Car body shops want a floor-standing six-axis robot arm that carries spot-welding guns and panel grippers. We are a machine builder with a metalworking shop, and buy in motors and most gearing.

1. Payload: 125 kg at the tool flange, with its centre of mass up to 200 mm in front of the flange.
2. Reach: at least 2,200 mm from the first axis to the wrist's centre.
3. Travel: base 280°, lower arm 110° and elbow 180° in all; forearm roll ±270°, wrist bend ±100°, tool flange ±310°.
4. Speed: 95°/s on the first three axes, 130°/s on roll and bend, and 180°/s on the tool flange.
5. If the power fails, every axis must hold the full load where it is.
6. Base, lower arm and elbow need mechanical end stops that catch the full load at full speed without help from the brakes. Parts of the stops may be renewed afterwards.
7. Cooling water out and back, compressed air and its exhaust must reach the tool. The robot's own cables must follow the base's turn without a loose loop to the floor.
8. Supply: 400 V servo power and 24 V from a separate control cabinet.
9. Floor: four M24 anchors on a 930 mm circle, at 60°, 120°, 240° and 300° from the base's front. Tool: ISO 9409-1 flange with a 160 mm pitch circle and six M10.
10. Mass: no more than 2,000 kg with everything that stands on the floor. A fork truck and a crane must both be able to move it.
11. Any motor must come off without an arm joint being taken apart.
12. Volume: 400 a year. It is a middle-priced machine: cost counts, but downtime on a line costs more.
13. No moulds or dies for large pieces. Our largest machine for milling is one gantry router.

## Design

**What each joint has to hold**

1. **Load cases.** I put the flange 262 mm from the wrist's centre, so the payload acts at 462 mm. That is 125 × 9.81 × 0.462 = 567 N·m on the bend axis, or about 615 with the wrist's own weight. At the elbow the payload alone gives 125 × 9.81 × 1.612 = 1,977 N·m, and about 2,670 with the forearm. The shoulder sees about 7,200 N·m. The totals with the arm's own weight are estimates, to be tested.

2. **Proportions.** The shoulder stands 270 mm out from the first axis, and link arm and forearm are 1,150 mm each. The link arm leans 67° forward at most, so the wrist's centre reaches 270 + 1,150 × sin 67° + 1,150 = 2,480 mm.

**Where the drives sit**

3. **A drive in the elbow, not a push rod.** A parallelogram would keep the elbow motor on the column. But its links fall in line at both ends of a 180° sweep and lose their lever there, so it can't use the 180° that the brief asks for. A reducer in the elbow gives 201°.

4. **A gas-charged cylinder helps the shoulder.** Unaided, the motor would have to hold 7,200 / (185 × 0.8) = 49 N·m; the chosen one is rated at 25, and its reducer at 4,400 N·m. A counterweight 0.5 m behind the axis would need about 900 kg and break the mass limit. A pulling cylinder, 63 mm bore and 40 mm rod, has 1,860 mm² of area. At 120 bar it pulls 22 kN on a 200 mm lever, or 4.4 kN·m. The motor is left with about 2,900 N·m at worst.

5. **Wrist motors behind the elbow.** Three motors of 13 kg at the wrist would add 39 × 9.81 × 1.15 = 440 N·m to the elbow's 2,670 and pass its reducer's 3,100. On the forearm's rear plate they balance it instead. Belts drive three concentric shafts. The roll axis runs 35 mm below the elbow axis, so that the elbow motor's 20 mm input shaft passes the 45 mm outer shaft with 2.5 mm to spare.

6. **A hollow first axis.** A slewing ring, 470 × 640 mm, carries weight and tilt. The motor stands beside the centre and drives a hollow reducer through a spur pair: 148/28 × 35 = 185 to 1. Cables, water and air rise through a fixed tube in the middle. The ring alone locates the column. The reducer's output has no pilot; it stands on a selected shim and is screwed fast last.

**Need against supply, axis by axis**

7. Gearing losses are taken as 20%.
   - A1: no weight to hold. The motor gives 19 × 185 × 0.8 = 2,810 N·m; the reducer limits it to 1,960.
   - A2: needs 2,900; gets 25 × 185 × 0.8 = 3,700.
   - A3: needs 2,670; the reducer allows 3,100.
   - A4 and A5: need 615; get about 760.
   - A6: gets about 510, for loads off its axis.
   - Brakes: 60 × 185 = 11,100 N·m on A2 and A3, so A2 holds 7,200 even with no oil pressure, though its reducer is then loaded past its rated 4,400, but within the 8,800 allowed at peak. A4 and A5 have 12 × 120 × 32/28 = 1,650, and A6 has 12 × 120 × 20/26 = 1,110. A1, with no weight to hold, has 32 × 185 = 5,920.

**Structure and stops**

8. **Iron below, aluminium above.** The column is ductile iron, since its mass stays near the first axis. Link arm and forearm are A356 castings; iron would weigh 2.6 times as much, and the shoulder would have to lift it. The link arm is a box 173 mm deep with 16 mm walls. Its hub sits between two cheeks, with the reducer in one and a trunnion in the other.

9. **Pins beside the screws.** Six 16 mm pins carry an emergency stop of about 16.7 kN·m at the shoulder, without counting on friction. On a 64 mm radius that is 43 kN each, or about 115 MPa in the aluminium. Eight M8 screws join wrist and roll shaft. By friction alone each would carry 2.0 kN at 1,070 N·m, which leaves little reserve, so two hardened 10 mm pins on a 66 mm radius carry this torque: 8.1 kN each, or about 55 MPa in the aluminium.

10. **Stops that fold.** Rubber pushes back harder the further it is squeezed, so for the same peak force it would need about twice the travel. Steel tubes fold at a steady force instead:
    - A1: 2 × 38 kN × 42 mm = 3.2 kJ, against about 2.6.
    - A2 forward: 85 kN × 49 mm = 4.2 kJ, against about 3.4.
    - A2 back: 85 kN × 39 mm = 3.3 kJ, against about 3.3.
    - A3 folding: 45 kN × 37 mm = 1.7 kJ, against about 1.3.
    - A3 opening: 85 kN × 22 mm = 1.9 kJ, against about 1.5.

    With 29 and 17 mm A3's dampers would only equal their need, as A2's rear one does. Both axes have travel to spare, and give up 3° each for the longer ones.

11. **Hoses outside, cables mostly inside.** Four hoses run in a 76 mm conduit from the column to a bulkhead on a forearm post, and then freely to the tool. They wear first and can be changed without opening the arm. The harness passes through the link arm. It crosses shoulder and elbow in the open, and is drawn through a guide bush at each.

**Making it 400 times a year**

- Sand castings: column, link arm, forearm, trunnion, neck and wrist housings. This volume doesn't pay for dies. Outer walls have draft; seats, joint faces and slots are machined.
- Base: laser- and plasma-cut S235, rolled, folded and welded. The ring's seat is milled after welding.
- Covers, the elbow box and brackets: laser-cut sheet, folded where needed.
- Most shafts, pins and the first axis's gear pair: turned, hobbed or sawn. Teeth and needle raceways are case-hardened.
- Bought: motors with brakes and resolvers, reducers, bearings, seals, belts, mitre gears, cylinder, accumulator, crash dampers, connectors and hoses.

**Order of assembly and service**

1. Weld the base, machine its top, and fit pot, tube and stop.
2. Hang slewing ring and first reducer under the column. Lower it on the base and bolt the ring from below, then the reducer.
3. Pin the cylinder to the link arm and lower both between the cheeks. Fit the shoulder reducer, ream and drive its pins, then fit trunnion and motor.
4. Hang the forearm on the link arm, and pin it likewise.
5. Fit roll drive, elbow motor, neck and shafts. Plug the bench-built wrist on the roll shaft's two pins, then fit its swing.
6. Fit belts and wrist motors, and lever the motors out until the belts' tension, measured through the side window, is right.
7. Charge the cylinder, pull in the harness, fit the hoses, latch the conduit at the column, grease and master.

All six motors unscrew from outside. The arm must be slung first, because the brake leaves with its motor. For the shoulder motor the cylinder's oil pressure must be let off too, or it can swing an unloaded arm up.

**Check against the brief**

1. Payload: holding torque met on every axis. Reducer bearings and castings are to be tested under acceleration, which the controller limits by the tool's mass and centre.
2. Reach: met, 2,480 mm.
3. Travel: joints meet it with 320°, 122°, 201°, ±300°, ±120° and ±350°. The tool's hose elbows can cost the bend its last 10° on one side, leaving 110°. Full roll and full turn of the flange with hoses fitted are to be tested.
4. Speed: met by gearing, even when the wrist's axes turn together. The motors' 3,000 rpm gives 97°/s on the main axes, 131°/s on roll and bend, and 195°/s on the flange, of which 193 are left when roll and bend at full speed add to its motor's turns. A motor pulley of 24 teeth would give the flange 180°/s alone, and fall about 1% short then. The 26 teeth cost 8% of the torque.
5. Holding: met by the brakes' ratings.
6. Stops: missed where the lower arm swings back. Its damper there has almost no reserve, and can't fold further, as the hub then stands only a few millimetres off the cylinder's end block. It must be 16 mm longer and end the travel about 3.5° sooner, which still leaves 118°. Arm, cables and hoses are laid out in a pose beyond that, and have to be laid out anew. The other stops have over a fifth in reserve; crash tests must decide on all of them. The wrist's axes have only the controller's limits.
7. Services: all four lines reach the tool, and no cable loops to the floor. How long the harness lasts as it twists in the base is to be tested. Its shelter from spatter is missed: it is exposed where it crosses shoulder and elbow and behind the elbow box. It needs a spatter-proof sleeve there, and wider guide bushes, as the bare harness already fills 41 of their 44 mm. To be worked out are a sleeve that slides through both guides with the harness, the bushes' bore for it, and how it divides among the motors' cables. The conduit is drawn hanging free; it is latched at the column before the arm runs, as full stretch needs it.
8. Supply: met. The motors run on 400 V and draw 42 A each at most, through 70 A poles. At 24 V the brakes take 2 × 1.2 + 4 × 0.8 = 5.6 A, behind an 8 A fuse.
9. Interfaces: met. The base has its four M24 holes on a 930 mm circle, at the angles asked. The flange's six M10, on a 160 mm circle, hold a tool plate that carries the hose blocks; a tool goes on that plate's four M12, or takes its place. The plate counts toward the payload.
10. Mass: met by estimate, 1,644 kg with floor plate; to be weighed. Fork pockets and three lifting eyes are fitted; the eyes need a spreader frame. Each eye bears 1,200 kg on a straight pull; its share of the load, and the arm's pose for crane and forks, must be worked out before release.
11. Motor change: met. Each motor has four screws of its own and brings its pinion, input gear or pulley with it, so every joint stays closed.
12. Cost: not costed. Prices for castings and bought parts, and our own hours, have to be added up first. Downtime isn't shown either: we still have to work out the life of reducers, belts and hoses, and the time to change them.
13. Tooling: met for moulds and dies, as the large castings need only patterns and core boxes for sand. The gantry router is too light for the iron column and the base's steel top, so a shop with a boring mill must machine them, at a price still to be asked.

The model that follows doesn't have the lower arm's longer rear damper yet, nor the harness's sleeve and wider guide bushes. We can't release it until they are in and the lifting is worked out.

design.py (build123d, millimetres) builds the pieces and their assembly, and ends with product, the parts list, where each made piece names the folder of its shop programs. Its other words: bodies: what moves as one, the first standing still; joins: how the copies of a body hold; joints: a tree, each at 0 in the pose drawn; loops: pins that close a linkage; couples: gears, screws, belts and cables; cables: drawn only; order: each copy with the way it comes from, and how far; show: about six seconds of the product at work; stands: false if it is held, hung or bolted down; mounted: what a wall, door or bench holds; yearly: how many are made in a year; spec: the ratings, loads, sizes and flows of such a product; drives: what moves each axis; tools: tool points with their payload; tolerances: datums, sizes and fits that matter, by piece. Part 1 of 6:

FILE: design.py
"""A six-axis arm for 125 kg, with a hydropneumatic counterbalance and an in-line wrist."""

import functools
import math
from collections import namedtuple

from build123d import *


# ---------------------------------------------------------------- kinds of feature

WAY = {"+X": Vector(1, 0, 0), "-X": Vector(-1, 0, 0), "+Y": Vector(0, 1, 0), "-Y": Vector(0, -1, 0), "+Z": Vector(0, 0, 1), "-Z": Vector(0, 0, -1)}
TO_Y, FROM_Y, TO_X, FROM_X, OVER = Rot(-90, 0, 0), Rot(90, 0, 0), Rot(0, 90, 0), Rot(0, -90, 0), Rot(180, 0, 0)  # z toward +y, -y, +x, -x, -z
STANDING = (Align.CENTER, Align.CENTER, Align.MIN)
PITCH = {3: 0.5, 4: 0.7, 5: 0.8, 6: 1, 8: 1.25, 10: 1.5, 12: 1.75, 16: 2, 20: 2.5}
CORE = {3: 2.5, 4: 3.3, 5: 4.2, 6: 5, 8: 6.8, 10: 8.5, 12: 10.2, 16: 14, 20: 17.5}  # tap drills
CLEAR = {3: 3.4, 4: 4.5, 5: 5.5, 6: 6.6, 8: 9, 10: 11, 12: 13.5, 16: 17.5, 24: 25}
FINE = 1.5  # pitch of the ports for oil, water, air and cables; DIN 3852
WASHER = {16: (17, 30, 3), 20: (21, 37, 3)}  # ISO 7089
CAPTIVE = {8: (16, 1.6), 10: (18, 2), 12: (20, 2)}  # washers that are rolled captive on their screws; ISO 10644
HEAD = {3: (5.5, 2.5), 4: (7, 3), 5: (8.5, 4), 6: (10, 5), 8: (13, 6), 10: (16, 8), 12: (18, 10), 16: (24, 14), 20: (30, 17)}  # ISO 4762: head, key
SINK = {6: 11, 8: 15, 10: 18, 12: 20, 16: 26}  # counterbores
DRAFT = 1.5
POINT = 0.3  # length of a drill's point, in diameters

Holes = namedtuple("Holes", "points out d deep blind tap tap_deep sink_d sink_deep reamed pitch cone", defaults=(False, 0, 0, 0, 0, False, 0, 0))
Seat = namedtuple("Seat", "face level at d deep cored boss fit", defaults=(0, 0, False))  # a machined recess, bore or face; cored: the hole that is there before
Keyway = namedtuple("Keyway", "r z long wide high deep")  # on +x of a shaft along z; DIN 6885
Slot = namedtuple("Slot", "face level a b d deep")  # milled between two centres
Groove = namedtuple("Groove", "d start wide")  # round a shaft along z, for an O-ring or a circlip
Damper = namedtuple("Damper", "d long m tube wall kn stroke")  # a crash damper: its plates, length and stud; the tube between them, which folds at kn over stroke
Cycloid = namedtuple("Cycloid", "out_d body_d flange_d flange_from flange_to long bolt_r bolt_m out_r bore")


def sin(degrees):
    return math.sin(math.radians(degrees))


def cos(degrees):
    return math.cos(math.radians(degrees))


def tan(degrees):
    return math.tan(math.radians(degrees))


def polar(r, angle, at=(0, 0)):
    return at[0] + r * cos(angle), at[1] + r * sin(angle)


def circle_of(r, n, at=(0, 0), start=None):
    """A bolt circle; it straddles the axes unless it has a start."""
    return [polar(r, (180 / n if start is None else start) + 360 * k / n, at) for k in range(n)]


def corners_of(wide, high, at=(0, 0)):
    return [(at[0] + i * wide / 2, at[1] + j * high / 2) for i, j in ((-1, -1), (1, -1), (1, 1), (-1, 1))]


def spot(face, level, at):
    """A point on a face: (y, z) on an X face, (x, z) on a Y face, (x, y) on a Z face."""
    u, v = at
    return Vector({"X": (level, u, v), "Y": (u, level, v), "Z": (u, v, level)}[face[1]])


def placed(frame, points):
    """An outline in a frame that is turned about y, as (x, z) outside that frame."""
    return [(q.X, q.Z, *p[2:]) for p in points for q in [(frame * Pos(p[0], 0, p[1])).position]]


def on(face, level, places):
    return [spot(face, level, at) for at in places], WAY[face]


def slanted(frame, places):
    return [(frame * Pos(u, v)).position for u, v in places], Plane(frame).z_dir


def drilled(where, d, deep, blind=False):
    return Holes(*where, d, deep, blind)


def reamed(where, d, deep, blind=False):
    return Holes(*where, d, deep, blind, reamed=True)


def cleared(where, m, deep, sunk=0):
    """Through holes for screws of size m, counterbored if sunk."""
    return Holes(*where, CLEAR[m], deep, sink_d=SINK[m] if sunk else 0, sink_deep=sunk)


def tapped(where, m, deep, through=False):
    return Holes(*where, CORE[m], deep if through else deep + math.ceil(3 * PITCH[m]), not through, m, deep, pitch=PITCH[m])


def ported(where, m, deep, drilled_deep=0, blind=False):
    """Holes with a fine thread."""
    return Holes(*where, m - FINE, drilled_deep or deep, blind, m, deep, pitch=FINE)


def rod(start, way, d, long):
    return Solid.make_cylinder(d / 2, long, Plane(start, z_dir=way))


def hole(h):
    """One hole of a pattern, down from z = 0."""
    steps = [(d, deep) for d, deep in ((h.sink_d, h.sink_deep), (h.tap, h.tap_deep), (h.d, h.deep)) if d]
    line, z = [(0, 0)], 0
    for d, deep in steps:
        if deep > z:
            line += [(d / 2, -z), (d / 2, -deep)]
            z = deep
    if h.cone:
        line[1:2] = [(h.cone / 2, 0), (h.d / 2, (h.d - h.cone) / 2)]
    return revolved(line + [(0, -z - POINT * h.d * h.blind)])


def drill(*patterns):
    add([Plane(p, z_dir=h.out).location * one for h in patterns for one in [hole(h)] for p in h.points], mode=Mode.SUBTRACT)


def bore(*seats):
    """Machined seats; one that fits has a lead-in."""
    for s in seats:
        r, lead = s.d / 2, 0.4 * s.fit
        outer = [(r + lead, 0), (r, -lead)] if lead and not s.boss else [(r, 0)]
        add(Plane(spot(s.face, s.level, s.at), z_dir=WAY[s.face]).location * revolved([(s.boss / 2, 0), *outer, (r, -s.deep), (s.boss / 2, -s.deep)]), mode=Mode.SUBTRACT)


def slot_outline(s):
    a, b = spot(s.face, s.level, s.a), spot(s.face, s.level, s.b)
    way = (b - a).normalized() * s.d / 2
    side = WAY[s.face].cross(way)
    return Wire([Edge.make_line(a - side, b - side), Edge.make_three_point_arc(b - side, b + way, b + side), Edge.make_line(b + side, a + side), Edge.make_three_point_arc(a + side, a - way, a - side)])


def slot(*slots):
    for s in slots:
        add(Solid.extrude(Face(slot_outline(s)), WAY[s.face] * -s.deep), mode=Mode.SUBTRACT)


def groove(g):
    add(revolved(corners_of(6, g.wide, (g.d / 2 + 3, g.start + g.wide / 2))), mode=Mode.SUBTRACT)


def outline(points, plane=Plane.XY):
    """A flat face from its corners; a third number rounds that corner."""
    face = Face(Wire.make_polygon([p[:2] for p in points]))
    for p in points:
        if len(p) > 2:
            face = face.fillet_2d(p[2], [face.vertices().sort_by_distance(p[:2])[0]])
    return plane * face


def revolved(profile):
    return Solid.revolve(outline(profile, Plane.XZ), 360, Axis.Z)


def broken(profile, edge=0.5):
    """A turned profile (r, z) with its square outside corners chamfered."""
    turn = math.copysign(1, sum(a[0] * b[1] - b[0] * a[1] for a, b in zip(profile, profile[1:] + profile[:1])))
    line = []
    for a, b, c in zip(profile[-1:] + profile[:-1], profile, profile[1:] + profile[:1]):
        u, v = Vector(b) - Vector(a), Vector(c) - Vector(b)
        if b[0] and u.normalized().cross(v.normalized()).Z * turn > 0.99999 and min(u.length, v.length) > 2.4 * edge:
            line += [tuple(Vector(b) - u.normalized() * edge)[:2], tuple(Vector(b) + v.normalized() * edge)[:2]]
        else:
            line.append(b)
    return line


def turn(profile, edge=0.5):
    add(revolved(broken(profile, edge)))


def slab(points, face, start, end, taper=0, mode=Mode.ADD):
    """An outline, as on that face, drawn from one level to another."""
    plane = {"X": Plane.YZ, "Y": Plane.XZ, "Z": Plane.XY}[face[-1]]
    way = WAY["+" + face[-1]]
    flat = Pos(way * start) * outline(points, plane)
    if flat.normal_at().dot(way) * (end - start) < 0:
        flat = -flat
    extrude(flat, abs(end - start), taper=taper, mode=mode)


def wall(points, start, end, r, back=0):
    """A cast wall along y, with draft. The edges of its end are rounded, and those of its back, but for the lowest."""
    with BuildPart(mode=Mode.PRIVATE) as cast:
        slab(points, "Y", start, end, DRAFT)
        for level, radius in ((end, r), (start, back)):
            if radius:
                face = min(cast.faces().filter_by(Plane.XZ), key=lambda f: abs(f.center().Y - level))
                fillet(face.edges().sort_by(Axis.Z)[1:], radius)
    return cast.part


def blend(shape, r, where=lambda edge: True):
    """Adds a shape, and fillets where it meets what is there."""
    add(shape)
    fillet(edges(Select.NEW).filter_by(where), r)


def barrel(face, start, end, at, d, taper=0, mode=Mode.ADD):
    way, long = WAY["+" + face[-1]] * math.copysign(1, end - start), abs(end - start)
    plane = Plane(spot("+" + face[-1], start, at), z_dir=way)
    add(Solid.make_cone(d / 2, d / 2 - long * tan(taper), long, plane) if taper else Solid.make_cylinder(d / 2, long, plane), mode=mode)


def roof(level, reach=1000, draft=1.2):
    """All below a top face that falls away from the parting at y = 0."""
    return Solid.extrude(outline([(-reach, level - reach * tan(draft)), (0, level), (reach, level - reach * tan(draft)), (reach, -reach), (-reach, -reach)], Plane.YZ.offset(-reach)), (2 * reach, 0, 0))


def crowned(plan, level, r, draft=1.2):
    """A plan that is symmetric about y = 0, raised to a roof with rounded edges."""
    with BuildPart(mode=Mode.PRIVATE) as step:
        extrude(plan, 100, dir=(0, 0, 1))
        split(bisect_by=Plane((0, 0, level), z_dir=(0, -sin(draft), cos(draft))), keep=Keep.BOTTOM)
        fillet(step.faces().sort_by(Axis.Z)[-1].edges(), r)
        split(bisect_by=Plane.XZ)
        mirror(about=Plane.XZ)
    return step.part


def ruled(rows, blend=0, sharp=()):
    """A faceted solid along x through rows (x, [(y, z), ...]); its long edges are blended, but for those numbered as sharp."""
    corners = lambda section: [p if k in sharp or not blend else (*p, blend) for k, p in enumerate(section)]
    return Solid.make_loft([outline(corners(section), Plane.YZ.offset(x)).outer_wire() for x, section in rows], ruled=True)


def strip(line, t, r, plane):
    """The section of bent sheet about its middle line."""
    ways = [(Vector(b) - Vector(a)).normalized() for a, b in zip(line, line[1:])]
    sides = []
    for side in (1, -1):
        points = []
        for p, u, v in zip(line, ways[:1] + ways, ways + ways[-1:]):
            q = Vector(p) + Vector(-(u + v).Y, (u + v).X) * (side * t / 2 / (1 + u.dot(v)))
            bend = u.cross(v).Z * side
            points.append((q.X, q.Y) if abs(bend) < 1e-6 else (q.X, q.Y, r if bend > 0 else r + t))
        sides.append(points)
    return outline(sides[0] + sides[1][::-1], plane)


def tray(top, high, t, walls=4):
    """A lid with its top at z = 0 and walls folded down from its edges; top: its flat part, anticlockwise."""
    slab(top, "Z", 0, -t)
    for a, b in zip(top[:walls], top[1:] + top[:1]):
        edge = Vector(b) - Vector(a)
        way = edge.normalized()
        plane = Plane(Vector(a) + way * t / 2, x_dir=(way.Y, -way.X, 0), z_dir=-way)
        extrude(strip([(-t, -t / 2), (1.5 * t, -t / 2), (1.5 * t, -high)], t, t, plane), edge.length - t, dir=way)


def belt_line(span, a, b):
    """The way round two circles: of radius a at the origin, and of radius b at x = span."""
    angle = math.degrees(math.acos((a - b) / span))
    p, q = ([polar(r, s * angle, (x, 0)) for s in (1, -1)] for r, x in ((a, 0), (b, span)))
    return Wire([Edge.make_line(p[0], q[0]), Edge.make_three_point_arc(q[0], (span + b, 0), q[1]), Edge.make_line(q[1], p[1]), Edge.make_three_point_arc(p[1], (-a, 0), p[0])])


def key_shape(k, high):
    plane = Plane((k.r - k.deep, 0, k.z), x_dir=(0, 0, 1), z_dir=(1, 0, 0))
    a, r = (k.long - k.wide) / 2, k.wide / 2
    rim = Wire([Edge.make_line((-a, -r), (a, -r)), Edge.make_three_point_arc((a, -r), (a + r, 0), (a, r)), Edge.make_line((a, r), (-a, r)), Edge.make_three_point_arc((-a, r), (-a - r, 0), (-a, -r))])
    return Solid.extrude(plane * Face(rim), (high, 0, 0))


def keyseat(*keys):
    add([key_shape(k, 2 * k.deep) for k in keys], mode=Mode.SUBTRACT)


def key_top(k):
    return k.r - k.deep + k.high + 0.3


def keyslot(k, start, end):
    slab([(0, -k.wide / 2), (key_top(k), -k.wide / 2), (key_top(k), k.wide / 2), (0, k.wide / 2)], "Z", start, end, mode=Mode.SUBTRACT)


def flank(module, teeth, play, heights):
    """Half a tooth's angle at heights over the pitch circle; involute of 20 degrees."""
    r = module * teeth / 2
    roll = lambda a: math.tan(a) - a
    return [math.degrees((math.pi * module / 2 - play) / 2 / r + roll(math.radians(20)) - roll(math.acos(min(r * cos(20) / (r + h), 1)))) for h in heights]


def spur(module, teeth, play):
    r = module * teeth / 2
    heights = [-1.25 * module, max(r * cos(20) - r, -1.2 * module), -0.2 * module, module]
    half, edges = flank(module, teeth, play, heights), []
    for k in range(teeth):
        mid = 360 * k / teeth
        up, down = ([polar(r + h, mid + s * a) for h, a in zip(heights, half)] for s in (-1, 1))
        edges += [Edge.make_line(*up[:2]), Edge.make_three_point_arc(*up[1:]), Edge.make_three_point_arc(up[3], polar(r + module, mid), down[3]), Edge.make_three_point_arc(*down[:0:-1]),
                  Edge.make_line(down[1], down[0]), Edge.make_line(down[0], polar(r + heights[0], mid + 360 / teeth - half[0]))]
    return Face(Wire(edges))


# ---------------------------------------------------------------- skeleton

BASE_TURN, LEAN, RISE, ROLL, BEND, SPIN = 31, 54, 17, 0, 78, 0
SHOULDER = (270, 974)
LINK_LONG, FORE_LONG, FORE_DROP = 1150, 1150, 35
PAYLOAD = 125
A1_LIMIT, A2_LIMITS, A3_LIMITS, A4_LIMIT, A5_LIMIT, A6_LIMIT = 160, (-55, 67), (-29, 172), 300, 120, 350
OVERRUN = 0.5  # from a limit of A2 or A3 to its buffer
# These four buffers are crash dampers, which stop the loaded, outstretched arm from 95 degrees a second with no help from the brakes, and are then renewed.
# With its rotor and its fall A2 brings 3.4 kJ at most forward and 3.3 back, and A3 1.3 folding and 1.5 opening. All but A2's rear damper take over a fifth more
A2_DAMPER, FRONT_DAMPER = Damper(50, 68, 12, 40, 3.6, 85, 39), Damper(50, 84, 12, 40, 3.6, 85, 49)
FOLD_DAMPER, OPEN_DAMPER = Damper(50, 62, 10, 30, 2.6, 45, 37), Damper(40, 42, 10, 36, 3.8, 85, 22)
# Mastering: a resolver repeats every turn of its motor, some 2 degrees of the axis, so each axis has a zero across its joint that tells the turn. A gauge pin
# passes through both links of A1, A2 and A5, and two marks come in line on A3, A4 and A6
GAUGE_D, MARK_D, A2_ZERO = 10, 4, -30

BASE = Rot(0, 0, BASE_TURN)
A2 = Pos(SHOULDER[0], 0, SHOULDER[1])
LINK = A2 * Rot(0, -90 - LEAN, 0)  # x toward the elbow, z to the rear
FORE = Pos((LINK * Pos(LINK_LONG, 0, 0)).position) * Rot(0, -RISE, 0) * Pos(0, 0, -FORE_DROP)  # x along A4
HAND = FORE * Pos(FORE_LONG, 0, 0) * Rot(ROLL, 0, 0)  # z along A5
SWING = HAND * Rot(0, 0, BEND)  # x along A6
ELBOW = (0, FORE_DROP)

# ---------------------------------------------------------------- bought drives

A1_GEAR = Cycloid(250, 316, 372, 92, 122, 130, 172, 12, 100, 113)
A2_GEAR = Cycloid(262, 320, 370, 134, 159, 165, 172, 12, 84, 52)
A3_GEAR = Cycloid(230, 280, 325, 33, 53, 123, 151, 10, 90, 21)
A2_INPUT, A3_INPUT = (48.5, 32), (19.5, 20)  # gear and stem; each gear passes its seal, and that of A3 the wrist's shafts, when its motor is drawn
CASE_BOLTS, OUTPUT_BOLTS, OUTPUT_M = 16, 12, 16
# Hardened pins carry an emergency stop without the screws' friction: 16.7 kN m on A2 and 11.3 on A3, at 115 MPa in the aluminium.
# Once a reducer is screwed fast, their holes are reamed through both pieces together, and the pins are driven in
OUTPUT_PIN, CASE_PIN, PIN_OVER, PIN_IN = (16, 40), (12, 36), 0.015, 16  # m6; so far in the blind hole
OUTPUT_PIN_SEAT, CASE_PIN_SEAT = ((d, PIN_IN + 1, True) for d, _ in (OUTPUT_PIN, CASE_PIN))
OUTPUT_PINS, CASE_PIN_ANGLES = circle_of(64, 6, start=0), [side + s * 360 / CASE_BOLTS for side in (90, 270) for s in (-1, 1)]
LUG_T, LUG_END = 3, (22, 0, 3.5)  # ring terminal on its serrated washer
SET_SCREW, SHORT_SET_SCREW = (5, 10), (5, 8)
PILOT_PLAY, RING_GRIP = 0.04, 0.01  # a unit's spigot in its seat; a bearing's pressed ring on or in its seat
# The joints' own bearings have C3 clearance, and are shrunk into their warmed aluminium seats with retaining compound. Those of A4 and A5 stay tight to 60 C; that of A2 is clamped too
SUPPORT_GRIP, ROLL_GRIP, SWING_GRIP = 0.06, 0.06, 0.04
MILLED_PLAY, CASE_PLAY = 0.15, 0.35  # more in a seat that is milled, and round A1's reducer; each unit is run true before its screws are tightened
A1_RATIO, MAIN_RATIO, WAVE_RATIO = 35, 185, 120
MAIN_SQUARE, MAIN_BOLTS, MAIN_SPIGOT, MAIN_SHAFT, MAIN_STUB, MAIN_FLANGE = 190, 152, 180, 32, 58, 18  # holes on a circle of 215
BASE_STACK, MAIN_STACK = (200, 255, 300), (240, 300, 345)  # ends of stator, brake and resolver cap; A2 and A3, which lift, have the longer motor
SMALL_SQUARE, SMALL_BOLTS, SMALL_SPIGOT, SMALL_SHAFT, SMALL_STUB, SMALL_FLANGE = 150, 116.7, 130, 24, 110, 22  # holes on a circle of 165
SMALL_STACK = (124, 146, 178)
SMALL_NOSE = (100, 30)
WAVE_FLANGE, WAVE_THICK, WAVE_BODY, WAVE_SPIGOT, WAVE_FACE = 166, 18, 134, 10, 48  # strain wave unit, from its seat
WAVE_OUT, WAVE_PILOT, WAVE_BORE, WAVE_INPUT = 104, 56, 40, (-11, 40)
WAVE_BOLT_R = 75
WAVE_BOLTS, WAVE_OUT_BOLTS = circle_of(WAVE_BOLT_R, 12), circle_of(40, 8)
MOTOR_KEY = Keyway(MAIN_SHAFT / 2, -31, 45, 10, 8, 5)
PULLEY_PLANES = {6: -232, 5: -205, 4: -178}  # rear faces of the three belt drives
PULLEY_WIDE, BELT_WIDE = 24, 20
BIG_MITRE, SMALL_MITRE = (3, 24, 12), (2, 20, 8)  # module, teeth, face
# The A1 spur pair and the wrist's mitre gears run in semi-fluid grease, each in a room that is closed by lip seals and O-rings.
TUBE_SEAL, WHEEL_SEAL, INPUT_SEAL, ELBOW_SEAL, NEEDLE_SEAL = (70, 90, 10), (70, 80, 8), (50, 72, 8), (20, 40, 7), (25, 32, 4)
ROLL_SEAL, SLEEVE_SEAL, PINION_SEAL, CROSS_SEAL = (120, 140, 13), (40, 62, 7), (20, 26, 4), (15, 26, 4)
CASE_RING, MOTOR_RING, WAVE_RING, SLEEVE_RING = (312, 3), (180, 2), (131, 2), (76, 2.5)  # O-rings: bore, cord
MOUNT_RING, OUTPUT_RING, OUTPUT_GROOVE = (80, 4), (60, 2), (65.4, 1.5)  # behind A2's reducer, and on the outputs of A5 and A6, in a groove: outside, depth
CASE_GROOVE, WAVE_GROOVE, MOTOR_RING_SEAT = Groove(311.6, A1_GEAR.flange_to + 2, 4), Groove(WAVE_RING[0], -7, 2.65), (185.6, 1.55)

# ---------------------------------------------------------------- base

PLATE_T, PLATE_X, PLATE_WIDE = 25, (-398, 302), 1050
FLANGE_D, FLANGE_BORE, FLANGE_TOP, ANCHOR_R = 1000, 500, 45, 465
ANCHORS = [polar(ANCHOR_R, a) for a in (60, 120, 240, 300)]  # the foundation's M24 anchors pass through flange and plate
PLATE_HOLES = [tapped(on("+Z", PLATE_T, circle_of(ANCHOR_R, 2)), 20, PLATE_T, True), cleared(on("+Z", PLATE_T, ANCHORS), 24, PLATE_T)]
SLEW_OUTER, SLEW_INNER, DRIVER_WAY = circle_of(300, 24, start=0), circle_of(254, 24), 22  # a straight driver reaches the outer ring's screws through flange and fork pockets
FLANGE_HOLES = [cleared(on("+Z", FLANGE_TOP, circle_of(ANCHOR_R, 12, start=0)), 24, FLANGE_TOP - PLATE_T), drilled(on("+Z", FLANGE_TOP, SLEW_OUTER), DRIVER_WAY, FLANGE_TOP - PLATE_T)]
DRUM_D, DRUM_T, DRUM_TOP, DRUM_WINDOW = 664, 12, 395, (20, 140, 350)  # window for the cables: half its angle, bottom, top
POCKET_WIDE, POCKET_HIGH, POCKET_WALL, POCKET_R, POCKET_Y, POCKET_LONG, POCKET_MITRE = 200, 80, 5, 10, 178, 626, 40
POCKET_TOP = FLANGE_TOP + POCKET_HIGH
POCKET_MID = POCKET_Y + POCKET_WIDE / 2
POCKET_HOLES = drilled(on("+Z", POCKET_HIGH / 2, [(x, y - POCKET_MID) for x, y in SLEW_OUTER if y > POCKET_Y]), DRIVER_WAY, POCKET_HIGH)
DRUM_NOTCH = math.degrees(math.asin((POCKET_Y - 0.5) / (DRUM_D / 2)))
FRAME_X, FRAME_T, FRAME_WINDOW = -360, 10, (260, 230)
PANEL_MID, PANEL_SIZE, PANEL_T = 215, (320, 320), 5
PANEL_X = FRAME_X - PANEL_T
PANEL_SCREWS = corners_of(270, 292, (0, PANEL_MID)) + circle_of(146, 4, (0, PANEL_MID), 0)
RIB_X, RIB_T, RIB_REACH, RIB_CLIP = 32, 12, 424, 14
RING_D, RING_TOP, RING_SEAT, POT_SPIGOT = 864, 425, 422, 408
SLEW_D, SLEW_MID, SLEW_BORE, SLEW_TOP, SLEW_STEP, SLEW_PLAY = 640, 554, 470, 460, 2, 0.25
POT_BOLTS, POT_TOP = circle_of(218, 12), 440
A1_FACE = SLEW_TOP - A1_GEAR.flange_to
# A1's end stop: 1.5 degrees past the limit a lug under the foot meets two steel tubes, which fold up at 38 kN each. Over 42 mm they take 3.2 kJ, where the
# outstretched arm brings 2.6; the block with its tubes is then renewed. A hardened pin takes the shear in block and lug
STOP_LUG_ANGLE, STOP_R, STOP_MEET = 160, 397, 180 - A1_LIMIT - 1.5
STOP_AT = Rot(0, 0, STOP_LUG_ANGLE + 180) * Pos(STOP_R, 0, RING_TOP) * Rot(0, 0, -90)  # y outward
STOP_BLOCK, STOP_LUG, STOP_BUFFER, STOP_PIN = (70, 28), (78, 40, 28), (25, 14), (16, 35)
STOP_PIN_SEAT = (STOP_PIN[0], 19, True)  # blind on both sides
CRUSH_D, CRUSH_WALL, CRUSH_LONG, CRUSH_R = 25, 2.5, 62, (374, 408)
STOP_BACK = STOP_LUG[1] / 2 + STOP_BUFFER[1] + CRUSH_LONG
STOP_HALF = (STOP_R * sin(STOP_MEET) - STOP_BACK) / cos(STOP_MEET)
CRUSH_AT = [Rot(0, 0, STOP_LUG_ANGLE + 180 + s * STOP_MEET) * Pos(r, -s * STOP_BACK, RING_TOP + STOP_BLOCK[1] / 2) * way for s, way in ((1, TO_Y), (-1, FROM_Y)) for r in CRUSH_R]
STOP_SPAN = 44
STOP_SCREWS, STOP_LUG_SCREWS = circle_of(STOP_SPAN / 2, 2), circle_of(STOP_SPAN / 2, 2, start=0)
A1_GAUGE = polar(400, 128)
RING_NOTCHES = [Slot("+Z", RING_TOP, polar(420, s * a), polar(RING_D / 2, s * a), 20, 12) for s in (-1, 1) for a in (115, 137)]
RING_SEATS = [Seat("+Z", RING_TOP, (0, 0), SLEW_D + SLEW_PLAY, RING_TOP - RING_SEAT, POT_SPIGOT - 8, fit=True), Seat("+Z", RING_SEAT, (0, 0), POT_SPIGOT, RING_SEAT - DRUM_TOP, POT_SPIGOT - 8, fit=True)]
RING_CLAMPS = drilled(on("+Z", RING_TOP, circle_of(380, 4)), 9, RING_TOP - DRUM_TOP)  # holes to screw it down by
RING_HOLES = [cleared(on("-Z", DRUM_TOP, SLEW_OUTER), 12, RING_SEAT - DRUM_TOP), tapped(on("+Z", RING_SEAT, POT_BOLTS), 12, RING_SEAT - DRUM_TOP, True), tapped(slanted(STOP_AT, STOP_SCREWS), 12, RING_TOP - DRUM_TOP, True),
              reamed(slanted(STOP_AT, [(0, 0)]), *STOP_PIN_SEAT), reamed(on("+Z", RING_TOP, [A1_GAUGE]), GAUGE_D, RING_TOP - DRUM_TOP)]
STOP_BLOCK_HOLES = [cleared(on("+Z", STOP_BLOCK[1], STOP_SCREWS), 12, STOP_BLOCK[1], 13), reamed(on("-Z", 0, [(0, 0)]), *STOP_PIN_SEAT)]
STOP_LUG_HOLES = [tapped(on("+Z", 0, STOP_LUG_SCREWS), 12, STOP_LUG[2], True), reamed(on("+Z", 0, [(0, 0)]), *STOP_PIN_SEAT)]
TUBE_D, TUBE_WALL, TUBE_TOP, POT_FLOOR = 70, 2.5, 542, A1_FACE - 24
# The slewing ring alone locates the column. The reducer's output has no pilot in the pot: it stands on a shim, picked by thickness for the measured gap, and is screwed fast last
SHIM_BORE, SHIM_T, POT_PLAY = 150, 1, 3
POT_SEAT = A1_FACE - SHIM_T
SHIM_HOLES = cleared(on("+Z", A1_FACE, circle_of(A1_GEAR.out_r, OUTPUT_BOLTS)), OUTPUT_M, SHIM_T)
HARNESS_D, HANGER_REACH, HANGERS = 62, 108, [((-130, 29), -12), ((60, -92), -60)]  # clamps under the pot and on the column, between which the harness twists: place, heading
POT = [(TUBE_D / 2, POT_FLOOR), (199, POT_FLOOR), (201, 398), ((POT_SPIGOT - SLEW_PLAY) / 2, 398), ((POT_SPIGOT - SLEW_PLAY) / 2, RING_SEAT), (231, RING_SEAT), (231, POT_TOP), (190, POT_TOP), (187, A1_FACE + 4),
       ((A1_GEAR.out_d + POT_PLAY) / 2, A1_FACE + 4), ((A1_GEAR.out_d + POT_PLAY) / 2, POT_SEAT), (TUBE_D / 2, POT_SEAT)]
POT_HOLES = [cleared(on("+Z", POT_TOP, POT_BOLTS), 12, POT_TOP - RING_SEAT), cleared(on("-Z", POT_FLOOR, circle_of(A1_GEAR.out_r, OUTPUT_BOLTS)), OUTPUT_M, POT_SEAT - POT_FLOOR),
             tapped(on("-Z", POT_FLOOR, [HANGERS[0][0]]), 10, 15)]
TUBE = [(TUBE_D / 2 - TUBE_WALL, POT_FLOOR), (TUBE_D / 2 + 0.02, POT_FLOOR), (TUBE_D / 2 + 0.02, POT_SEAT), (TUBE_D / 2 - 0.02, POT_SEAT + 2), (TUBE_D / 2 - 0.02, TUBE_TOP), (TUBE_D / 2 - TUBE_WALL, TUBE_TOP)]

BOX_SIZE, BOX_DEEP, BOX_T, BOX_R = (274, 160), 70, 5, 10
GASKET_T, GASKET_GAP = 3, 2  # foam between the box's rim and the panel
SPACER_D, SPACER_WALL = 10, 2  # tubes under the lids of both boxes
BOX_AT = Pos(PANEL_X - BOX_DEEP, 0, PANEL_MID) * Plane((0, 0, 0), x_dir=(0, -1, 0), z_dir=(-1, 0, 0)).location  # x to the right, y up
BOX_SCREWS = corners_of(BOX_SIZE[0] - 28, BOX_SIZE[1] - 28)
POWER_PLUG, SIGNAL_PLUG, AUX_PLUG = (72, 100, 40), (44, 100, 32), (100, 28, 42)  # hoods: wide, long, high
POWER_AT, SIGNAL_AT, HANDLE_AT, AUX_AT = (-76, -8), (52, -8), (108, -10), (-92, 332)
PLUG_SCREWS = lambda size, at: corners_of(size[0] - 12, size[1] + 12, at) if size[1] > size[0] else corners_of(size[0] + 12, size[1] - 12, at)
HANDLE_SPAN = 64
BOX_HOLES = [cleared(on("+Z", 0, BOX_SCREWS), 5, BOX_T), cleared(on("+Z", 0, PLUG_SCREWS(POWER_PLUG, POWER_AT) + PLUG_SCREWS(SIGNAL_PLUG, SIGNAL_AT)), 4, BOX_T),
             cleared(on("+Z", 0, [(HANDLE_AT[0], HANDLE_AT[1] + s * HANDLE_SPAN / 2) for s in (-1, 1)]), 4, BOX_T)]
BOARD_SIZE, BOARD_T, BOARD_MID, BOARD_LIFT = (140, 146), 1.6, (-42, PANEL_MID), 10
BOARD_ROWS, BOARD_INLETS, BOARD_SUPPLY = [20.5 * (k - 2.5) for k in range(6)], 10, 44  # one row of parts for each motor
BOARD_OUTLETS = 9 - BOARD_SIZE[0] / 2
BOARD_PEGS = [(BOARD_OUTLETS - 4.32, row + v) for row in BOARD_ROWS for v in (-3.84, 3.86)]  # Micro-Fit 3.0, right angle, 10 ways
BOARD_SCREWS = corners_of(BOARD_SIZE[0] - 10, BOARD_SIZE[1] - 10) + [(27, 0)]
PANEL_WAY, PANEL_WAY_Y, PANEL_GLAND = (76, 126), 76, (0, 322)
POWER_D, SIGNAL_D, LEAD_D, HOSE_D, FEED_D, EARTH_D, SWITCH_D = {1: 15, 2: 15, 3: 15, 4: 10, 5: 10, 6: 10}, 8, 6, 14, 10, 5, 5
POWER_WAYS = {axis: (POWER_AT[0] + (8, -11)[axis % 2], POWER_AT[1] + 26 * ((axis - 1) // 2 - 1)) for axis in POWER_D}  # where the cables pass the entry seal in the panel
SIGNAL_WAY, EARTH_WAY, SWITCH_WAY = -BOARD_MID[0] - BOARD_SIZE[0] / 2 - 24, (-90, 47), (-72, 47)
PANEL_EARTH = (122, PANEL_MID)
PANEL_HOLES = [cleared(on("-X", PANEL_X, PANEL_SCREWS), 8, PANEL_T), tapped(on("-X", PANEL_X, [(-u, PANEL_MID + v) for u, v in BOX_SCREWS]), 5, PANEL_T, True),
               tapped(on("-X", PANEL_X, [(BOARD_MID[0] - u, BOARD_MID[1] + v) for u, v in BOARD_SCREWS]), 3, PANEL_T, True), tapped(on("-X", PANEL_X, PLUG_SCREWS(AUX_PLUG, AUX_AT)), 4, PANEL_T, True),
               ported(on("-X", PANEL_X, [PANEL_GLAND]), 12, PANEL_T), tapped(on("-X", PANEL_X, [PANEL_EARTH]), 5, PANEL_T, True)]
INLETS = [(-323, z) for z in (175, 215, 255, 295)]  # the plant's water and air join on the far side
FRAME_HOLES = [tapped(on("-X", FRAME_X, PANEL_SCREWS), 8, FRAME_T, True), drilled(on("-X", FRAME_X, PLUG_SCREWS(AUX_PLUG, AUX_AT)[::3]), 6, FRAME_T), drilled(on("+Y", POCKET_Y, INLETS), 16.5, FRAME_T)]
BASE_PLATE_SIZE = (118, 120)

# ---------------------------------------------------------------- column

FOOT_BOTTOM, FOOT_RIDGE, FOOT_R, FOOT_FLAT = 457, 485.5, 442, 410
FOOT_EDGE, FOOT_CORNER = [(-222, FOOT_FLAT), (246, FOOT_FLAT), (300, 352), (345, 150)], 24  # one half, from the round rear to the front
FOOT_TANGENT = 143
HUB_STEPS = [(560, 500), (390, 534)]  # diameter, height
NEAR_CHEEK, FAR_CHEEK, REAR_WEB = (-143, -180), (45, 87), (12, 58)  # inner and outer faces
CHEEK_EDGES, SERVICE_EDGE, PAD_EDGE, FOOT_EDGE_R, ROOT_FILLET, FOOT_FILLET = (8, 4), 14, 6, 5, 12, 6  # the casting's rounds and fillets
NEAR_OUTLINE = [(-300, 465), (324, 465), (360, 598, 20), (502, 672, 10), (461, 738, 30), (461, 912, 8), (486, 920, 10), (486, 998, 10), (446, 1002, 10), (440, 1160, 150), (150, 1156, 120), (10, 880, 200), (-78, 714, 40), (-300, 606, 12)]
FAR_OUTLINE = [(74, 465), (324, 465), (482, 800, 200), (482, 1186, 210), (74, 1186, 100)]
WEB_OUTLINE = [(-358, 465), (-62, 465), (-62, 630, 20), (-335, 735, 20), (-345, 850, 45), (-456, 850, 45), (-456, 760, 80)]
SERVICE_FACE, SERVICE_WALL = -315, 14
SERVICE_OUTLINE = [(-230, 465), (300, 465), (300, 666, 24), (270, 688, 24), (-86, 688, 40), (-230, 616, 24)]
SERVICE_ROOM = [(-210, 490, 8), (280, 490, 8), (280, 652, 8), (258, 668, 8), (-80, 668, 8), (-210, 603, 8)]
SERVICE_MOUTH, CHEEK_WINDOW = corners_of(320, 120, (88, 568)), ((90, 610), 120)
SIDE_PAD, SIDE_PAD_FACE, SIDE_PAD_ROOM = [(-338, 465), (-205, 465), (-205, 600, 10), (-338, 600, 10)], -232, corners_of(76, 66, (-270, 530))
SIDE_PAD_HOLE = (-316, -206)
MOTOR1_ANGLE, MOTOR1_FACE, MOTOR1_PAD = 102, 540, 550
MOTOR1_AT = polar(176, MOTOR1_ANGLE)
MOTOR1_PLAN, MOTOR1_ROOM = [(-148, -52, 20), (82, -52, 20), (72, 280, 15), (-140, 280, 15)], (corners_of(104, 152, (-31, 162)), 490, 510)  # the sump keeps clear of all tapped holes
TRUNNION_FACE, A2_FLANGE = NEAR_CHEEK[1] + 2, FAR_CHEEK[1] - 2
TRUNNION_BOLTS, TRUNNION_BODY, TRUNNION_D = circle_of(124, 12), 224, 274
PIVOT, PIN_D, PIN_SEAT, BALANCER_Y, EYE_WIDE = (-402, 797), 30, 56, -10, 40
PIVOT_BOSS = (64, 96)  # diameter and end
CHAMBER_D, CHAMBER_TOP = 308, 508  # room for the centre wheel
COLUMN_EARTH = (-10, 535)  # in the service box
EYE_BOLT, BUNDLE_AT, BUNDLE_HOLE, GROMMET_HOLE = (-208, -382), (188, -262), 50, 63
TOP_EYE, TOP_EYE_SEAT = (205, sum(FAR_CHEEK) / 2), 1183
EYE_FLAT = Slot("+Y", FAR_CHEEK[1], *((TOP_EYE[0] + s * 23, TOP_EYE_SEAT + 8) for s in (-1, 1)), 16, FAR_CHEEK[1] - FAR_CHEEK[0])
A2_GAUGE = (83, 945)
# A2's rear stop: a nose on the link arm's hub meets a buffer on a pinned block. It folds over 8.5 degrees, and the link arm is then still clear of the end block
NOSE_ANGLE, NOSE_R, BLOCK_OFFSET = -75, 262, 48
BUFFER_BLOCK, BUFFER_Y, BUFFER_PIN = (110, 70, 65), -108, (0, 56)
BUFFER_AT = A2 * Rot(0, -NOSE_ANGLE, 0) * Pos(NOSE_R, NEAR_CHEEK[0], BLOCK_OFFSET) * TO_Y * Rot(0, 0, 180)  # z off the cheek, y away from the nose
BUFFER_SCREWS = [(-4, 30), (-62, 46)]
BUFFER_OUTLINE = [(30, 0), (30, BUFFER_BLOCK[1]), (30 - BUFFER_BLOCK[0], BUFFER_BLOCK[1]), (30 - BUFFER_BLOCK[0], 0)]
BUFFER_HOLES = [tapped(on("-Z", 0, BUFFER_SCREWS), 16, 24), tapped(on("-Y", 0, [(0, BUFFER_Y - NEAR_CHEEK[0])]), A2_DAMPER.m, 13), reamed(on("-Z", 0, [BUFFER_PIN]), *STOP_PIN_SEAT)]
# A2's forward stop: a heel on the link arm's hub meets a buffer on a ledge of the far cheek. It is folded 12 degrees past the limit, and the cylinder has stroke for 16
HEEL_ANGLE, HEEL_R, HEEL_END = -33, 238, 40
LEDGE = A2 * Rot(0, A2_LIMITS[1] - 90 - HEEL_ANGLE, 0) * Pos(HEEL_R, 0, -FRONT_DAMPER.long)
LEDGE_OUTLINE = placed(LEDGE, [(-42, 0, 4), (44, 0, 4), (44, -44, 20), (-42, -150, 4)])
LEDGE_HOLE = tapped(slanted(LEDGE * Pos(0, FAR_CHEEK[0], 0) * Rot(DRAFT, 0, 0), [(0, -FAR_CHEEK[0])]), FRONT_DAMPER.m, 16)  # the draft of heel and ledge gives the overrun
GREASE_INLET = tapped(on("+Z", HUB_STEPS[1][1], [(118, -20)]), 6, 10)._replace(deep=HUB_STEPS[1][1] - CHAMBER_TOP, blind=False)  # fresh grease drives the old out at the plug
GREASE_OUTLET = ported(on("+Z", 533, [(-90, -90)]), 12, 15, 533 - CHAMBER_TOP)._replace(sink_d=24, sink_deep=2)
HANGER_HOLE = tapped(on("+Z", 533, [HANGERS[1][0]]), 10, 15)
SERVICE_X, SERVICE_HIGH, SERVICE_Z, SERVICE_T = [(-100, 81), (83, 276)], 166, 570, 5  # two plates side by side, for the hoses and for the connector
SERVICE_PLATES = [corners_of(b - a, SERVICE_HIGH, ((a + b) / 2, SERVICE_Z)) for a, b in SERVICE_X]
SERVICE_SCREWS = [corners_of(b - a - 26, SERVICE_HIGH - 26, ((a + b) / 2, SERVICE_Z)) for a, b in SERVICE_X]
STRIP_SIZE, STRIP_X, STRIP_T = (44, 162), (-58, 17), 3
PORTS, SPARE_PORT = [(STRIP_X[0], 604), (STRIP_X[0], 566), (STRIP_X[1], 556), (STRIP_X[1], 604)], (STRIP_X[0], 528)  # water out and back, exhaust, air
SERVICE_PLUG = (172, 560)
BRACKET_SIZE, BRACKET_AT, BRACKET_T, BRACKET_BACK = (120, 282), (184, 725), 5, SERVICE_FACE - SERVICE_T  # it lies on the socket plate
BRACKET_SCREWS = circle_of(42, 2, (BRACKET_AT[0], 640), 0)
SADDLE_AT, SADDLE_TILT, SADDLE_SPAN = (186, 832), 30, 40
CHEEK_PLATE = ((122, 168), (94, 784))
# The near cheek is split from its ear into the trunnion's seat, and a screw through the ear pinches it on the trunnion
SPLIT_Z, SPLIT_WIDE, EAR_TOP, PINCH_AT = 958, 8, 996, (468, sum(NEAR_CHEEK) / 2)  # the split is as wide as a cutter that reaches through
CHEEK_SPLIT, EAR_FLAT = (Slot("-Y", NEAR_CHEEK[1], (start, z), (494, z), d, NEAR_CHEEK[0] - NEAR_CHEEK[1] + 0.5) for start, z, d in ((370, SPLIT_Z, SPLIT_WIDE), (PINCH_AT[0] - 8, EAR_TOP + 8, 16)))
PINCH_HOLES = [cleared(on("+Z", EAR_TOP, [PINCH_AT]), 12, EAR_TOP - SPLIT_Z), tapped(on("+Z", SPLIT_Z - SPLIT_WIDE / 2, [PINCH_AT]), 12, 27)]
STOP_LUG_AT = Rot(0, 0, STOP_LUG_ANGLE) * Pos(STOP_R + 5, 0, FOOT_BOTTOM)
COLUMN_SEATS = [Seat("-Z", FOOT_BOTTOM, (0, 0), SLEW_MID - 2 + SLEW_PLAY, SLEW_TOP - FOOT_BOTTOM, CHAMBER_D, fit=True), Seat("-Z", SLEW_TOP, (0, 0), A1_GEAR.body_d + CASE_PLAY, 10, CHAMBER_D, fit=True),
                Seat("+Z", MOTOR1_PAD, (0, 0), 90, MOTOR1_PAD - 528, 60, fit=True), Seat("+Z", 528, (0, 0), 76, 528 - CHAMBER_TOP, 60),
                Seat("+Z", MOTOR1_FACE, MOTOR1_AT, MAIN_SPIGOT + MILLED_PLAY, 6, fit=True), Seat("+Z", MOTOR1_FACE - 6, MOTOR1_AT, 70, 60),
                Seat("-Y", NEAR_CHEEK[1], SHOULDER, TRUNNION_D + 4, 2, TRUNNION_BODY - 10), Seat("-Y", TRUNNION_FACE, SHOULDER, TRUNNION_BODY + MILLED_PLAY, NEAR_CHEEK[0] - TRUNNION_FACE, TRUNNION_BODY - 10, fit=True),
                Seat("+Y", FAR_CHEEK[1], SHOULDER, A2_GEAR.flange_d + 6, 2, A2_GEAR.body_d - 10), Seat("+Y", A2_FLANGE, SHOULDER, A2_GEAR.body_d + MILLED_PLAY, A2_FLANGE - FAR_CHEEK[0], A2_GEAR.body_d - 10, fit=True),
                Seat("+Z", MOTOR1_FACE, MOTOR1_AT, *MOTOR_RING_SEAT, MAIN_SPIGOT - 10)]
MOTOR1_SEAT = [(*p, 10) for p in corners_of(MAIN_SQUARE + 6, MAIN_SQUARE + 6, MOTOR1_AT)]
CLAMP_PLACES = [(50, 720), (50, 850), (390, 810), (270, 1174), (428, 1098), (-300, 690), (-250, 674), (-200, 664)]  # holes to screw it down by
CHEEK_CLAMPS = [drilled(on(face, outer, places), 9, abs(outer - inner)) for face, (inner, outer), places in (("-Y", NEAR_CHEEK, [(410, 883), *CLAMP_PLACES[:3]]), ("+Y", FAR_CHEEK, CLAMP_PLACES[2:5]), ("+Y", REAR_WEB, CLAMP_PLACES[5:]))]
FOOT_CLAMPS = drilled(on("+Z", FOOT_RIDGE, [(-330, 220), (-310, -270), (-380, -90), (-100, 370), (200, 370), (310, 200), (320, -60)]), 9, FOOT_RIDGE - FOOT_BOTTOM)
LUG_HOLES = Holes(*slanted(STOP_LUG_AT * Pos(0, 0, FOOT_RIDGE - FOOT_BOTTOM), STOP_LUG_SCREWS), CLEAR[12], FOOT_RIDGE - FOOT_BOTTOM, sink_d=24, sink_deep=3.5)
BUFFER_BOLTS = cleared(slanted(BUFFER_AT * Pos(0, 0, NEAR_CHEEK[1] - NEAR_CHEEK[0]) * Rot(0, 180, 0), [(-u, v) for u, v in BUFFER_SCREWS]), 16, NEAR_CHEEK[0] - NEAR_CHEEK[1])
A1_CASE_BOLTS = [p for p in circle_of(A1_GEAR.bolt_r, CASE_BOLTS) if math.dist(p, MOTOR1_AT) > 40]  # none under the pinion, where it would break into the grease

COLUMN_HOLES = [tapped(on("-Z", SLEW_TOP, SLEW_INNER), 12, 20), tapped(on("-Z", SLEW_TOP, A1_CASE_BOLTS), 12, 23), tapped(on("+Z", MOTOR1_FACE, corners_of(MAIN_BOLTS, MAIN_BOLTS, MOTOR1_AT)), 12, 20)._replace(deep=25),
                tapped(on("-Y", TRUNNION_FACE, [(SHOULDER[0] + u, SHOULDER[1] + v) for u, v in TRUNNION_BOLTS]), 10, 21), tapped(on("+Y", A2_FLANGE, circle_of(A2_GEAR.bolt_r, CASE_BOLTS, SHOULDER)), 12, 24),
                reamed(on("-Y", REAR_WEB[0], [PIVOT]), PIN_D, PIN_SEAT), tapped(on("-Y", REAR_WEB[0] + PIN_SEAT, [PIVOT]), 10, PIVOT_BOSS[1] - REAR_WEB[0] - PIN_SEAT, True),
                tapped(on("-Y", SERVICE_FACE, SERVICE_SCREWS[0]), 6, SERVICE_WALL, True), tapped(on("-Y", SERVICE_FACE, BRACKET_SCREWS), 8, SERVICE_WALL, True),
                tapped(on("+Z", 480, [EYE_BOLT, (EYE_BOLT[0], -EYE_BOLT[1])]), 20, 480 - FOOT_BOTTOM, True)._replace(sink_d=42, sink_deep=4), drilled(on("+Z", SERVICE_OUTLINE[3][1], [BUNDLE_AT]), BUNDLE_HOLE, 24), LUG_HOLES, BUFFER_BOLTS,
                tapped(on("-Y", NEAR_CHEEK[1], [COLUMN_EARTH]), 5, 15), tapped(on("-Y", SERVICE_FACE, SERVICE_SCREWS[1]), 6, SERVICE_WALL, True), tapped(on("+Z", TOP_EYE_SEAT, [TOP_EYE]), 20, 23),
                LEDGE_HOLE, GREASE_INLET, GREASE_OUTLET, HANGER_HOLE, reamed(slanted(STOP_LUG_AT * OVER, [(0, 0)]), *STOP_PIN_SEAT),
                reamed(on("-Z", FOOT_BOTTOM, [A1_GAUGE]), GAUGE_D, FOOT_RIDGE - FOOT_BOTTOM), reamed(on("-Y", NEAR_CHEEK[1], [A2_GAUGE]), GAUGE_D, NEAR_CHEEK[0] - NEAR_CHEEK[1]),
                reamed(slanted(BUFFER_AT, [BUFFER_PIN]), *STOP_PIN_SEAT), reamed(on("+Y", A2_FLANGE, [polar(A2_GEAR.bolt_r, a, SHOULDER) for a in CASE_PIN_ANGLES]), *CASE_PIN_SEAT),
                tapped(on("+Z", SIDE_PAD[2][1], [SIDE_PAD_HOLE]), 12, 18)]
SERVICE_HOLES = [cleared(on("-Y", SERVICE_FACE - SERVICE_T, SERVICE_SCREWS[0]), 6, SERVICE_T), cleared(on("-Y", SERVICE_FACE - SERVICE_T, PORTS), 16, SERVICE_T),
                 ported(on("-Y", SERVICE_FACE - SERVICE_T, [SPARE_PORT]), 12, SERVICE_T)]
SOCKET_HOLES = [cleared(on("-Y", SERVICE_FACE - SERVICE_T, SERVICE_SCREWS[1]), 6, SERVICE_T), tapped(on("-Y", SERVICE_FACE - SERVICE_T, PLUG_SCREWS(AUX_PLUG, SERVICE_PLUG)), 4, SERVICE_T, True),
                cleared(on("-Y", BRACKET_BACK, BRACKET_SCREWS), 8, SERVICE_T)]
SADDLE_SCREWS = [polar(s * SADDLE_SPAN / 2, SADDLE_TILT, SADDLE_AT) for s in (-1, 1)]
BRACKET_HOLES = [cleared(on("-Y", BRACKET_BACK - BRACKET_T, BRACKET_SCREWS), 8, BRACKET_T), tapped(on("-Y", BRACKET_BACK - BRACKET_T, SADDLE_SCREWS), 6, BRACKET_T, True)]

MODULE, WHEEL_TEETH, PINION_TEETH, GEAR_PLAY = 2, 148, 28, 0.12
WHEEL_Z, WHEEL_BOLTS, A1_INPUT = (478, 502), circle_of(48, 6), (112, 80, 482)  # the reducer's hollow input: outside, bore, top
WHEEL_TIP, PINION_TIP = (MODULE * (teeth / 2 + 1) for teeth in (WHEEL_TEETH, PINION_TEETH))
WHEEL = [(A1_INPUT[1] / 2, A1_INPUT[2]), (A1_INPUT[0] / 2 + 0.02, A1_INPUT[2]), (A1_INPUT[0] / 2 + 0.02, WHEEL_Z[0]), (WHEEL_TIP, WHEEL_Z[0]), (WHEEL_TIP, WHEEL_Z[1]), (134, WHEEL_Z[1]), (128, 494), (A1_INPUT[1] / 2, 494)]
WHEEL_HOLES = [cleared(on("+Z", 494, WHEEL_BOLTS), 8, 494 - A1_INPUT[2])]
PINION_Z = (-62, -36, -4)  # from the motor's flange: end, end of the teeth, end of the hub
PINION = [(MAIN_SHAFT / 2 - 0.01, PINION_Z[0]), (PINION_TIP, PINION_Z[0]), (PINION_TIP, PINION_Z[1]), (25, PINION_Z[1]), (25, PINION_Z[2]), (MAIN_SHAFT / 2 - 0.01, PINION_Z[2])]
PINION_HOLE = tapped(on("+Y", PINION[3][0], [(0, -20)]), SHORT_SET_SCREW[0], 10, True)

# The reducer locates the link arm along A2: the support bearing's inner ring slides on the trunnion, 1 off its shoulder
TRUNNION = [(0, -80), (90, -80), (90, -73), (98, -73), (99.985, -71), (99.985, -45), (TRUNNION_BODY / 2 - 0.03, -45), (TRUNNION_BODY / 2 - 0.03, 0), (TRUNNION_D / 2, 0), (TRUNNION_D / 2, 17), (103, 17), (101, -24), (88, -30), (86, -66), (0, -66)]
TRUNNION_HOLES = [cleared(on("+Z", 17, TRUNNION_BOLTS), 10, 17, 10.5)]
MOUNT_T = 38  # the A2 motor's flange
# It seats on the reducer's flange alone, and its recess clears the spigot; an O-ring, squeezed by 22%, closes the grease room
MOUNT_SPIGOT, MOUNT_GAP, MOUNT_RING_HIGH, MOUNT_RING_R = A2_GEAR.long - A2_GEAR.flange_to, 0.5, 3.1, MOUNT_RING[0] / 2 + MOUNT_RING[1]
MOUNT_RECESS, MOUNT_RING_SEAT = MOUNT_SPIGOT + MOUNT_GAP, MOUNT_SPIGOT + MOUNT_RING_HIGH
MOUNT = [(30, MOUNT_RING_SEAT), (MOUNT_RING_R, MOUNT_RING_SEAT), (MOUNT_RING_R, MOUNT_RECESS), (A2_GEAR.body_d / 2, MOUNT_RECESS), (A2_GEAR.body_d / 2, 0),
         (A2_GEAR.flange_d / 2, 0), (A2_GEAR.flange_d / 2, 20), (156, 20), (140, MOUNT_T), (MAIN_SPIGOT / 2, MOUNT_T), (MAIN_SPIGOT / 2, MOUNT_T - 6), (36, MOUNT_T - 6), (36, 14), (30, 14)]
MOUNT_HOLES = [cleared(on("+Z", 20, circle_of(A2_GEAR.bolt_r, CASE_BOLTS)), 12, 20), tapped(on("+Z", MOUNT_T, corners_of(MAIN_BOLTS, MAIN_BOLTS)), 12, 20)]

# ---------------------------------------------------------------- counterbalance

LEVER = 200
LEVER_ANGLE = math.degrees(math.atan2(SHOULDER[1] - PIVOT[1], SHOULDER[0] - PIVOT[0]))  # the rod points at A2 when the link arm is upright
LEVER_AT = (-LEVER * sin(LEVER_ANGLE), LEVER * cos(LEVER_ANGLE))
ROD_PIN = (LINK * Pos(LEVER_AT[0], BALANCER_Y, LEVER_AT[1])).position
BALANCER_LONG = math.hypot(ROD_PIN.X - PIVOT[0], ROD_PIN.Z - PIVOT[1])
BALANCER = Pos(PIVOT[0], BALANCER_Y, PIVOT[1]) * Rot(0, -math.degrees(math.atan2(ROD_PIN.Z - PIVOT[1], ROD_PIN.X - PIVOT[0])), 0)
CYLINDER_BORE, CYLINDER_D, ROD_D, ROD_LONG, EYE_D, GLAND_X, GLAND_SQUARE = 63, 75, 40, 418, 62, (288, 345), 84
BARREL_END, BORE_X, PISTON_LONG, ROD_EYE_D = 68, (74, 306), 22, 66
BOOT_END, BOOT_D = 454, 76
BOOT_STEP, BOOT_TIP_D = 400, 62  # the last folds are slimmer, and pass the link arm's hub
PIN_R, PIN_HEAD = PIN_D / 2 - 0.01, (EYE_WIDE + 3, EYE_WIDE + 10)
PIN = [(0, -PIN_SEAT), (PIN_R, -PIN_SEAT), (PIN_R, PIN_HEAD[0]), (22, PIN_HEAD[0]), (22, PIN_HEAD[1]), (0, PIN_HEAD[1])]
PIN_LONG = PIN_SEAT + PIN_HEAD[1]
PIN_HOLE = cleared(on("+Z", PIN_HEAD[1], [(0, 0)]), 10, PIN_LONG)
# The rod's pin is pressed through the link arm's hub from the near side. With the arm leant back it is drawn by its thread, through a hole in the near cheek.
# Its journal is as thick as its seat, with no shoulder, and the hardened skin runs on into the seat: the rod's 22 kN bend it to 78 MPa. A ring keeps the eye off the hub
LEVER_SEAT, LEVER_HEAD, CLIP_T, THRUST_RING = (40, 80), (46, 8), 1.75, (40, 50, 1.5)
CLIP_GROOVE = Groove(37.5, EYE_WIDE + 2.5, 1.85)  # DIN 471, 40
LEVER_R, JOURNAL_R, LEVER_BACK, LEVER_END = LEVER_SEAT[0] / 2 + 0.015, LEVER_SEAT[0] / 2 - 0.02, -LEVER_SEAT[1] - LEVER_HEAD[1], EYE_WIDE + 9
LEVER_GROUND = [(LEVER_R, -LEVER_SEAT[1]), (LEVER_R, -2), (JOURNAL_R, 0), (JOURNAL_R, LEVER_END)]
LEVER_PIN = [(0, LEVER_BACK), (LEVER_HEAD[0] / 2, LEVER_BACK), (LEVER_HEAD[0] / 2, -LEVER_SEAT[1]), *LEVER_GROUND, (0, LEVER_END)]
LEVER_PIN_HOLE = tapped(on("-Z", LEVER_BACK, [(0, 0)]), 12, 20)
PIN_WAY = drilled(on("-Y", NEAR_CHEEK[1], [(ROD_PIN.X, ROD_PIN.Z)]), 50, NEAR_CHEEK[0] - NEAR_CHEEK[1])
BLOCK_X, BLOCK_Y, BLOCK_Z = (285, 335), (-158, -GLAND_SQUARE / 2), (-55, 45)
VESSEL_AT, VESSEL_D, VESSEL_X, VESSEL_PORT = (-128, -14), 172, (-30, 256), 22
PORT_LONG, O_RING, O_RING_GROOVE = 14, (12, 2.5), (17, 1.9)
BLOCK_MID = sum(BLOCK_X) / 2
OIL_WAY = (BLOCK_MID, VESSEL_AT[1])
BLOCK_SCREWS, GUARD_SCREWS = [(BLOCK_MID + 8, -33), (BLOCK_MID + 8, 28)], [(BLOCK_MID - 10, -140), (BLOCK_MID - 10, -82)]
BLOCK_HOLES = [cleared(on("-Y", BLOCK_Y[0], BLOCK_SCREWS), 8, BLOCK_Y[1] - BLOCK_Y[0], 9), ported(on("-X", BLOCK_X[0], [VESSEL_AT]), VESSEL_PORT, PORT_LONG + 3, 24, True),
               ported(on("-Y", BLOCK_Y[0], [OIL_WAY]), 12, 13, BLOCK_Y[1] - BLOCK_Y[0]), tapped(on("+Z", BLOCK_Z[1], GUARD_SCREWS), 8, 12),
               ported(on("+X", BLOCK_X[1], [(-62, OIL_WAY[1]), (-108, OIL_WAY[1])]), 12, 13, BLOCK_X[1] - BLOCK_MID, True),  # pressure switch and gauge
               ported(on("-Z", BLOCK_Z[0], [(BLOCK_MID - 6, -88)]), 12, 13, OIL_WAY[1] - BLOCK_Z[0], True)]  # drain valve
O_RING_SEAT = Seat("+Y", BLOCK_Y[1], OIL_WAY, *O_RING_GROOVE)
GUARD_T, GUARD_Y, GUARD_TOP, GUARD_FOOT = 6, (-222, 84), 98, BLOCK_Z[1] + 3  # top and foot: the middle of the sheet
GUARD_FRONT = [(140, GUARD_TOP), (178, GUARD_TOP), (258, GUARD_FOOT), (320, GUARD_FOOT)]
GUARD_SKEW, GUARD_REAR = 4, [(-34, -58), (-34, 34), (0, GUARD_TOP), (14, GUARD_TOP)]  # the rear folds run askew, from their near end
GUARD_REAR_AT, GUARD_LEG, GUARD_LIP = Pos(-14, GUARD_Y[0]) * Rot(0, 0, -GUARD_SKEW), 160, 32  # beside the leg only a lip goes down, over the column's web
BLEED_AT, BLEED_WAY, LONG_SLOT = (302, -14), 28, (-24, 14, 150, 74)  # the long slot: y, width, start, and its run down the slope
GUARD_SLOTS = [((68, -12), 102, 64), ((292, -176), 36, 9)]
GUARD_HOLES = [cleared(on("+Z", BLOCK_Z[1] + GUARD_T, GUARD_SCREWS), 8, GUARD_T)._replace(cone=18)]

# ---------------------------------------------------------------- link arm

LINK_BACK, LINK_SIDE, LINK_FACE, LINK_WALL, HUB_FACE, DISC_FACE = -137, -208, -310, 16, -45, -212
LINK_FOOT, LINK_FOOT_SLANT, LINK_FOOT_DRAFT, LINK_BLEND = 246, 5, 7, 16
LINK_ROWS = [(200, -160, -40, 166, 270), (840, -171, -46, 90, 200), (1010, -166, -47, 70, 171), (LINK_LONG, -160, -48, 53, 153)]  # x; front edge, the raised face's two edges, rear edge
LINK_END_WALL, LINK_ROOM_END, DISC_HUB, DISC_CONE = 24, 1040, 346, 464
HUB_OUTLINE = [(620, -138), (330, -140), (250, -156), (-153, -153, 152), (-153, 158), (-216, 211, 8), (-186, 246, 20), (-60, 252, 60), (246, 272, 30), (620, 222)]  # its front gives way to the folded forearm
